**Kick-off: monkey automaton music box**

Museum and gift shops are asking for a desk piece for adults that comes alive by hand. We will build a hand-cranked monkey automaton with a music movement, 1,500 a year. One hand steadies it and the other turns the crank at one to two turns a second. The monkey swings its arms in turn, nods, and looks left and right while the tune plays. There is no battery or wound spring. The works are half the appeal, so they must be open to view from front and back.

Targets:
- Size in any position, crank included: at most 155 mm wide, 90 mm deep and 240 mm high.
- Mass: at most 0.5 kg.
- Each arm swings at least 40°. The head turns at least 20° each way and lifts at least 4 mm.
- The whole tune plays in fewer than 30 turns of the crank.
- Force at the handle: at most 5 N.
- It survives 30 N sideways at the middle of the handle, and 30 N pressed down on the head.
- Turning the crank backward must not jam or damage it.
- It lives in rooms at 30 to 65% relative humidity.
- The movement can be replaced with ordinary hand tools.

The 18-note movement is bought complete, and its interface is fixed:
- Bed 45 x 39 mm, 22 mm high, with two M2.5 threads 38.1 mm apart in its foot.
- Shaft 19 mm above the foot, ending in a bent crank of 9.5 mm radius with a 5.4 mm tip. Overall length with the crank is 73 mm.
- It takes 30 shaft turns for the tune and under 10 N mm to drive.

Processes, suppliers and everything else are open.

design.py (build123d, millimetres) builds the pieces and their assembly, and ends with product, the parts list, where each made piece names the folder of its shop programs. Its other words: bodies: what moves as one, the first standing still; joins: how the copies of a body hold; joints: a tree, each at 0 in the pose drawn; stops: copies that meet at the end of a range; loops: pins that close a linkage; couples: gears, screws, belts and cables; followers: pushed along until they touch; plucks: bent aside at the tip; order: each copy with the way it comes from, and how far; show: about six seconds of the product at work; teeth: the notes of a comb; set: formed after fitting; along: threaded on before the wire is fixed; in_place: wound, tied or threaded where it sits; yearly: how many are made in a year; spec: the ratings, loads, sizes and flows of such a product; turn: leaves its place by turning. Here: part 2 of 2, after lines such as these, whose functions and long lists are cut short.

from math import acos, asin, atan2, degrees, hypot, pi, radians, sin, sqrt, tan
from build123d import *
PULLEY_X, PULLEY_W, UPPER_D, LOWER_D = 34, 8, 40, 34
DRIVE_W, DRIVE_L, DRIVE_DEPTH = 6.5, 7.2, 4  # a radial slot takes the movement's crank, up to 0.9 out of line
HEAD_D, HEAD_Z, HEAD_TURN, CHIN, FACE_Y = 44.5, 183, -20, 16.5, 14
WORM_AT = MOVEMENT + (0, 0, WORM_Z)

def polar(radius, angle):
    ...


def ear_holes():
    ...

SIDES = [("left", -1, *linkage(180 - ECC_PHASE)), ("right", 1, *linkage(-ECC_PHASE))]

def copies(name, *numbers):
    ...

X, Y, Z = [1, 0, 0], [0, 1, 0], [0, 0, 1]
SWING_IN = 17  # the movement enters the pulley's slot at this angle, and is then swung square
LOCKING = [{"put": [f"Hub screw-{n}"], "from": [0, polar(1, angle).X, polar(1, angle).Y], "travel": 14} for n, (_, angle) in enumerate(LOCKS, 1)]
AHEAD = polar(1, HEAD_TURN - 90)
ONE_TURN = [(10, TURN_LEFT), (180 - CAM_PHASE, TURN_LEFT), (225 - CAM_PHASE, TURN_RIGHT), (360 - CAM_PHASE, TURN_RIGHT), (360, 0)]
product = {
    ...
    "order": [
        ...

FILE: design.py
        *[{"put": [f"Bearing outer ring-{n}", f"Bearing inner ring-{n}"], "from": X, "travel": 10} for n in (1, 2)],
        {"put": copies("Stop peg", 1, 2), "from": [0, 0, -1], "travel": 10},
        {"put": ["Axle-1"], "from": [-1, 0, 0], "travel": 10},
        # Figure
        {"put": copies("Dowel", 9, 10), "from": Z, "travel": 10},
        {"put": ["Body-1"], "from": Z, "travel": 10},
        *[{"put": [foot], "from": [0, -1, 1], "travel": 15} for foot in copies("Foot", 1, 2)],

        *[step for n, (side, s, _, lever, _) in enumerate(SIDES, 1) for step in (
            {"group": f"{side} arm", "steps": [
                {"put": [f"Arm-{n}"]},
                {"put": [f"Pivot-{n}"], "from": [-s, 0, 0], "travel": 10},
                {"put": [f"Screw eye-{n}"], "from": [0, polar(1, lever).X, polar(1, lever).Y], "travel": 10}]},
            {"put": [f"@{side} arm"], "from": [s, 0, 0], "travel": 15})],
        {"put": copies("Keeper", 1, 2), "from": Y, "travel": 20},
        {"group": "face", "steps": [
            {"put": ["Head-1"]},
            {"put": ["Muzzle-1"], "from": AHEAD, "travel": 10},
            {"put": copies("Eye", 1, 2), "from": AHEAD, "travel": 10},
            {"put": copies("Pupil", 1, 2), "from": AHEAD, "travel": 20},
            *[{"put": [copy], "from": plane.z_dir.rotate(Axis.Z, HEAD_TURN), "travel": 10}
              for n, plane in enumerate(ear_holes(), 1) for copy in (f"Dowel-{10 + n}", f"Ear-{n}")],
            {"put": ["Head rod-1"], "from": [0, 0, -1], "travel": 25}]},
        {"put": ["@face"], "from": Z, "travel": 85},
        {"group": "follower", "steps": [
            {"put": ["Disc-1"]},
            {"put": ["Stop pin-1"], "from": polar(1, 90 + HEAD_TURN), "travel": 15}]},
        {"put": ["@follower"], "from": [0, 0, -1], "travel": 15},  # glued flush with the rod's end, the pin opposite the muzzle
        # Drive
        {"group": "pulley", "steps": [
            {"put": ["Lower pulley-1"]},
            {"put": ["Bush-1"], "from": X, "travel": 12}]},
        *[{"put": [copy], "from": [-1, 0, 0], "travel": 12} for copy in ("@pulley", "Axle washer-1", "End screw-2")],
        {"put": ["Upper pulley-1"], "path": [[-6, 0, 0], [0, -60, 0]]},
        {"put": ["Belt-1"], "in_place": "opened"},  # stretched over the rims
        {"put": [*copies("Eccentric", 1, 2), *copies("Cam", 1, 2)], "from": [0, -1, 0], "travel": 60},  # in a cradle that spaces and turns them
        {"group": "shaft", "steps": [
            {"put": ["Crank-1"]},
            {"put": ["Handle pin-1"], "from": [-1, 0, 0], "travel": 40},
            {"put": ["Camshaft-1"], "from": [-1, 0, 0], "travel": 10},
            LOCKING[-1],
            *[{"put": [copy], "from": X, "travel": 30} for copy in ("Handle-1", "Handle washer-1", "End screw-1")]]},
        {"put": ["@shaft"], "from": X, "travel": 110},  # up to its shoulder
        *LOCKING[:-1],
        {"put": copies("Wire link", 1, 2), "in_place": "opened"},  # the loop springs on; the hook is closed behind the figure
        # Music
        {"put": ["Plinth-1"], "from": [0, -1, 0], "travel": 75},
        {"put": ["Bedplate-1", "Comb-1", *copies("Comb screw", 1, 2), "Drum-1", "Drum cap-1", "Drum gear-1", "Worm crank-1"],
         "turn": {"at": [PULLEY_X - PULLEY_W / 2 + DRIVE_DEPTH / 3, WORM_AT.Y, 0], "axis": Z, "angle": SWING_IN},
         "path": [polar(-DRIVE_DEPTH, SWING_IN), [0, -70, 0]]},
        {"put": copies("Mount screw", 1, 2), "from": [0, 0, -1], "travel": 20},
    ],
    "spec": {"size": [136, 80, 212], "work": [{"drive": "crank", "by": "finger", "out": "worm", "travel": 400, "newtons": 10}],
             "loads": [{"on": "Handle-1", "newtons": 30, "way": [0, 1, 0]}, {"on": "Head-1", "newtons": 30, "way": [0, 0, -1]}]},
    "show": [{"move": {"crank": -360 * turn - angle, "head.turn": look}, "seconds": (angle - before) / 360, "steady": True}
             for turn in range(6) for before, (angle, look) in zip([0, *(a for a, _ in ONE_TURN)], ONE_TURN)],
}
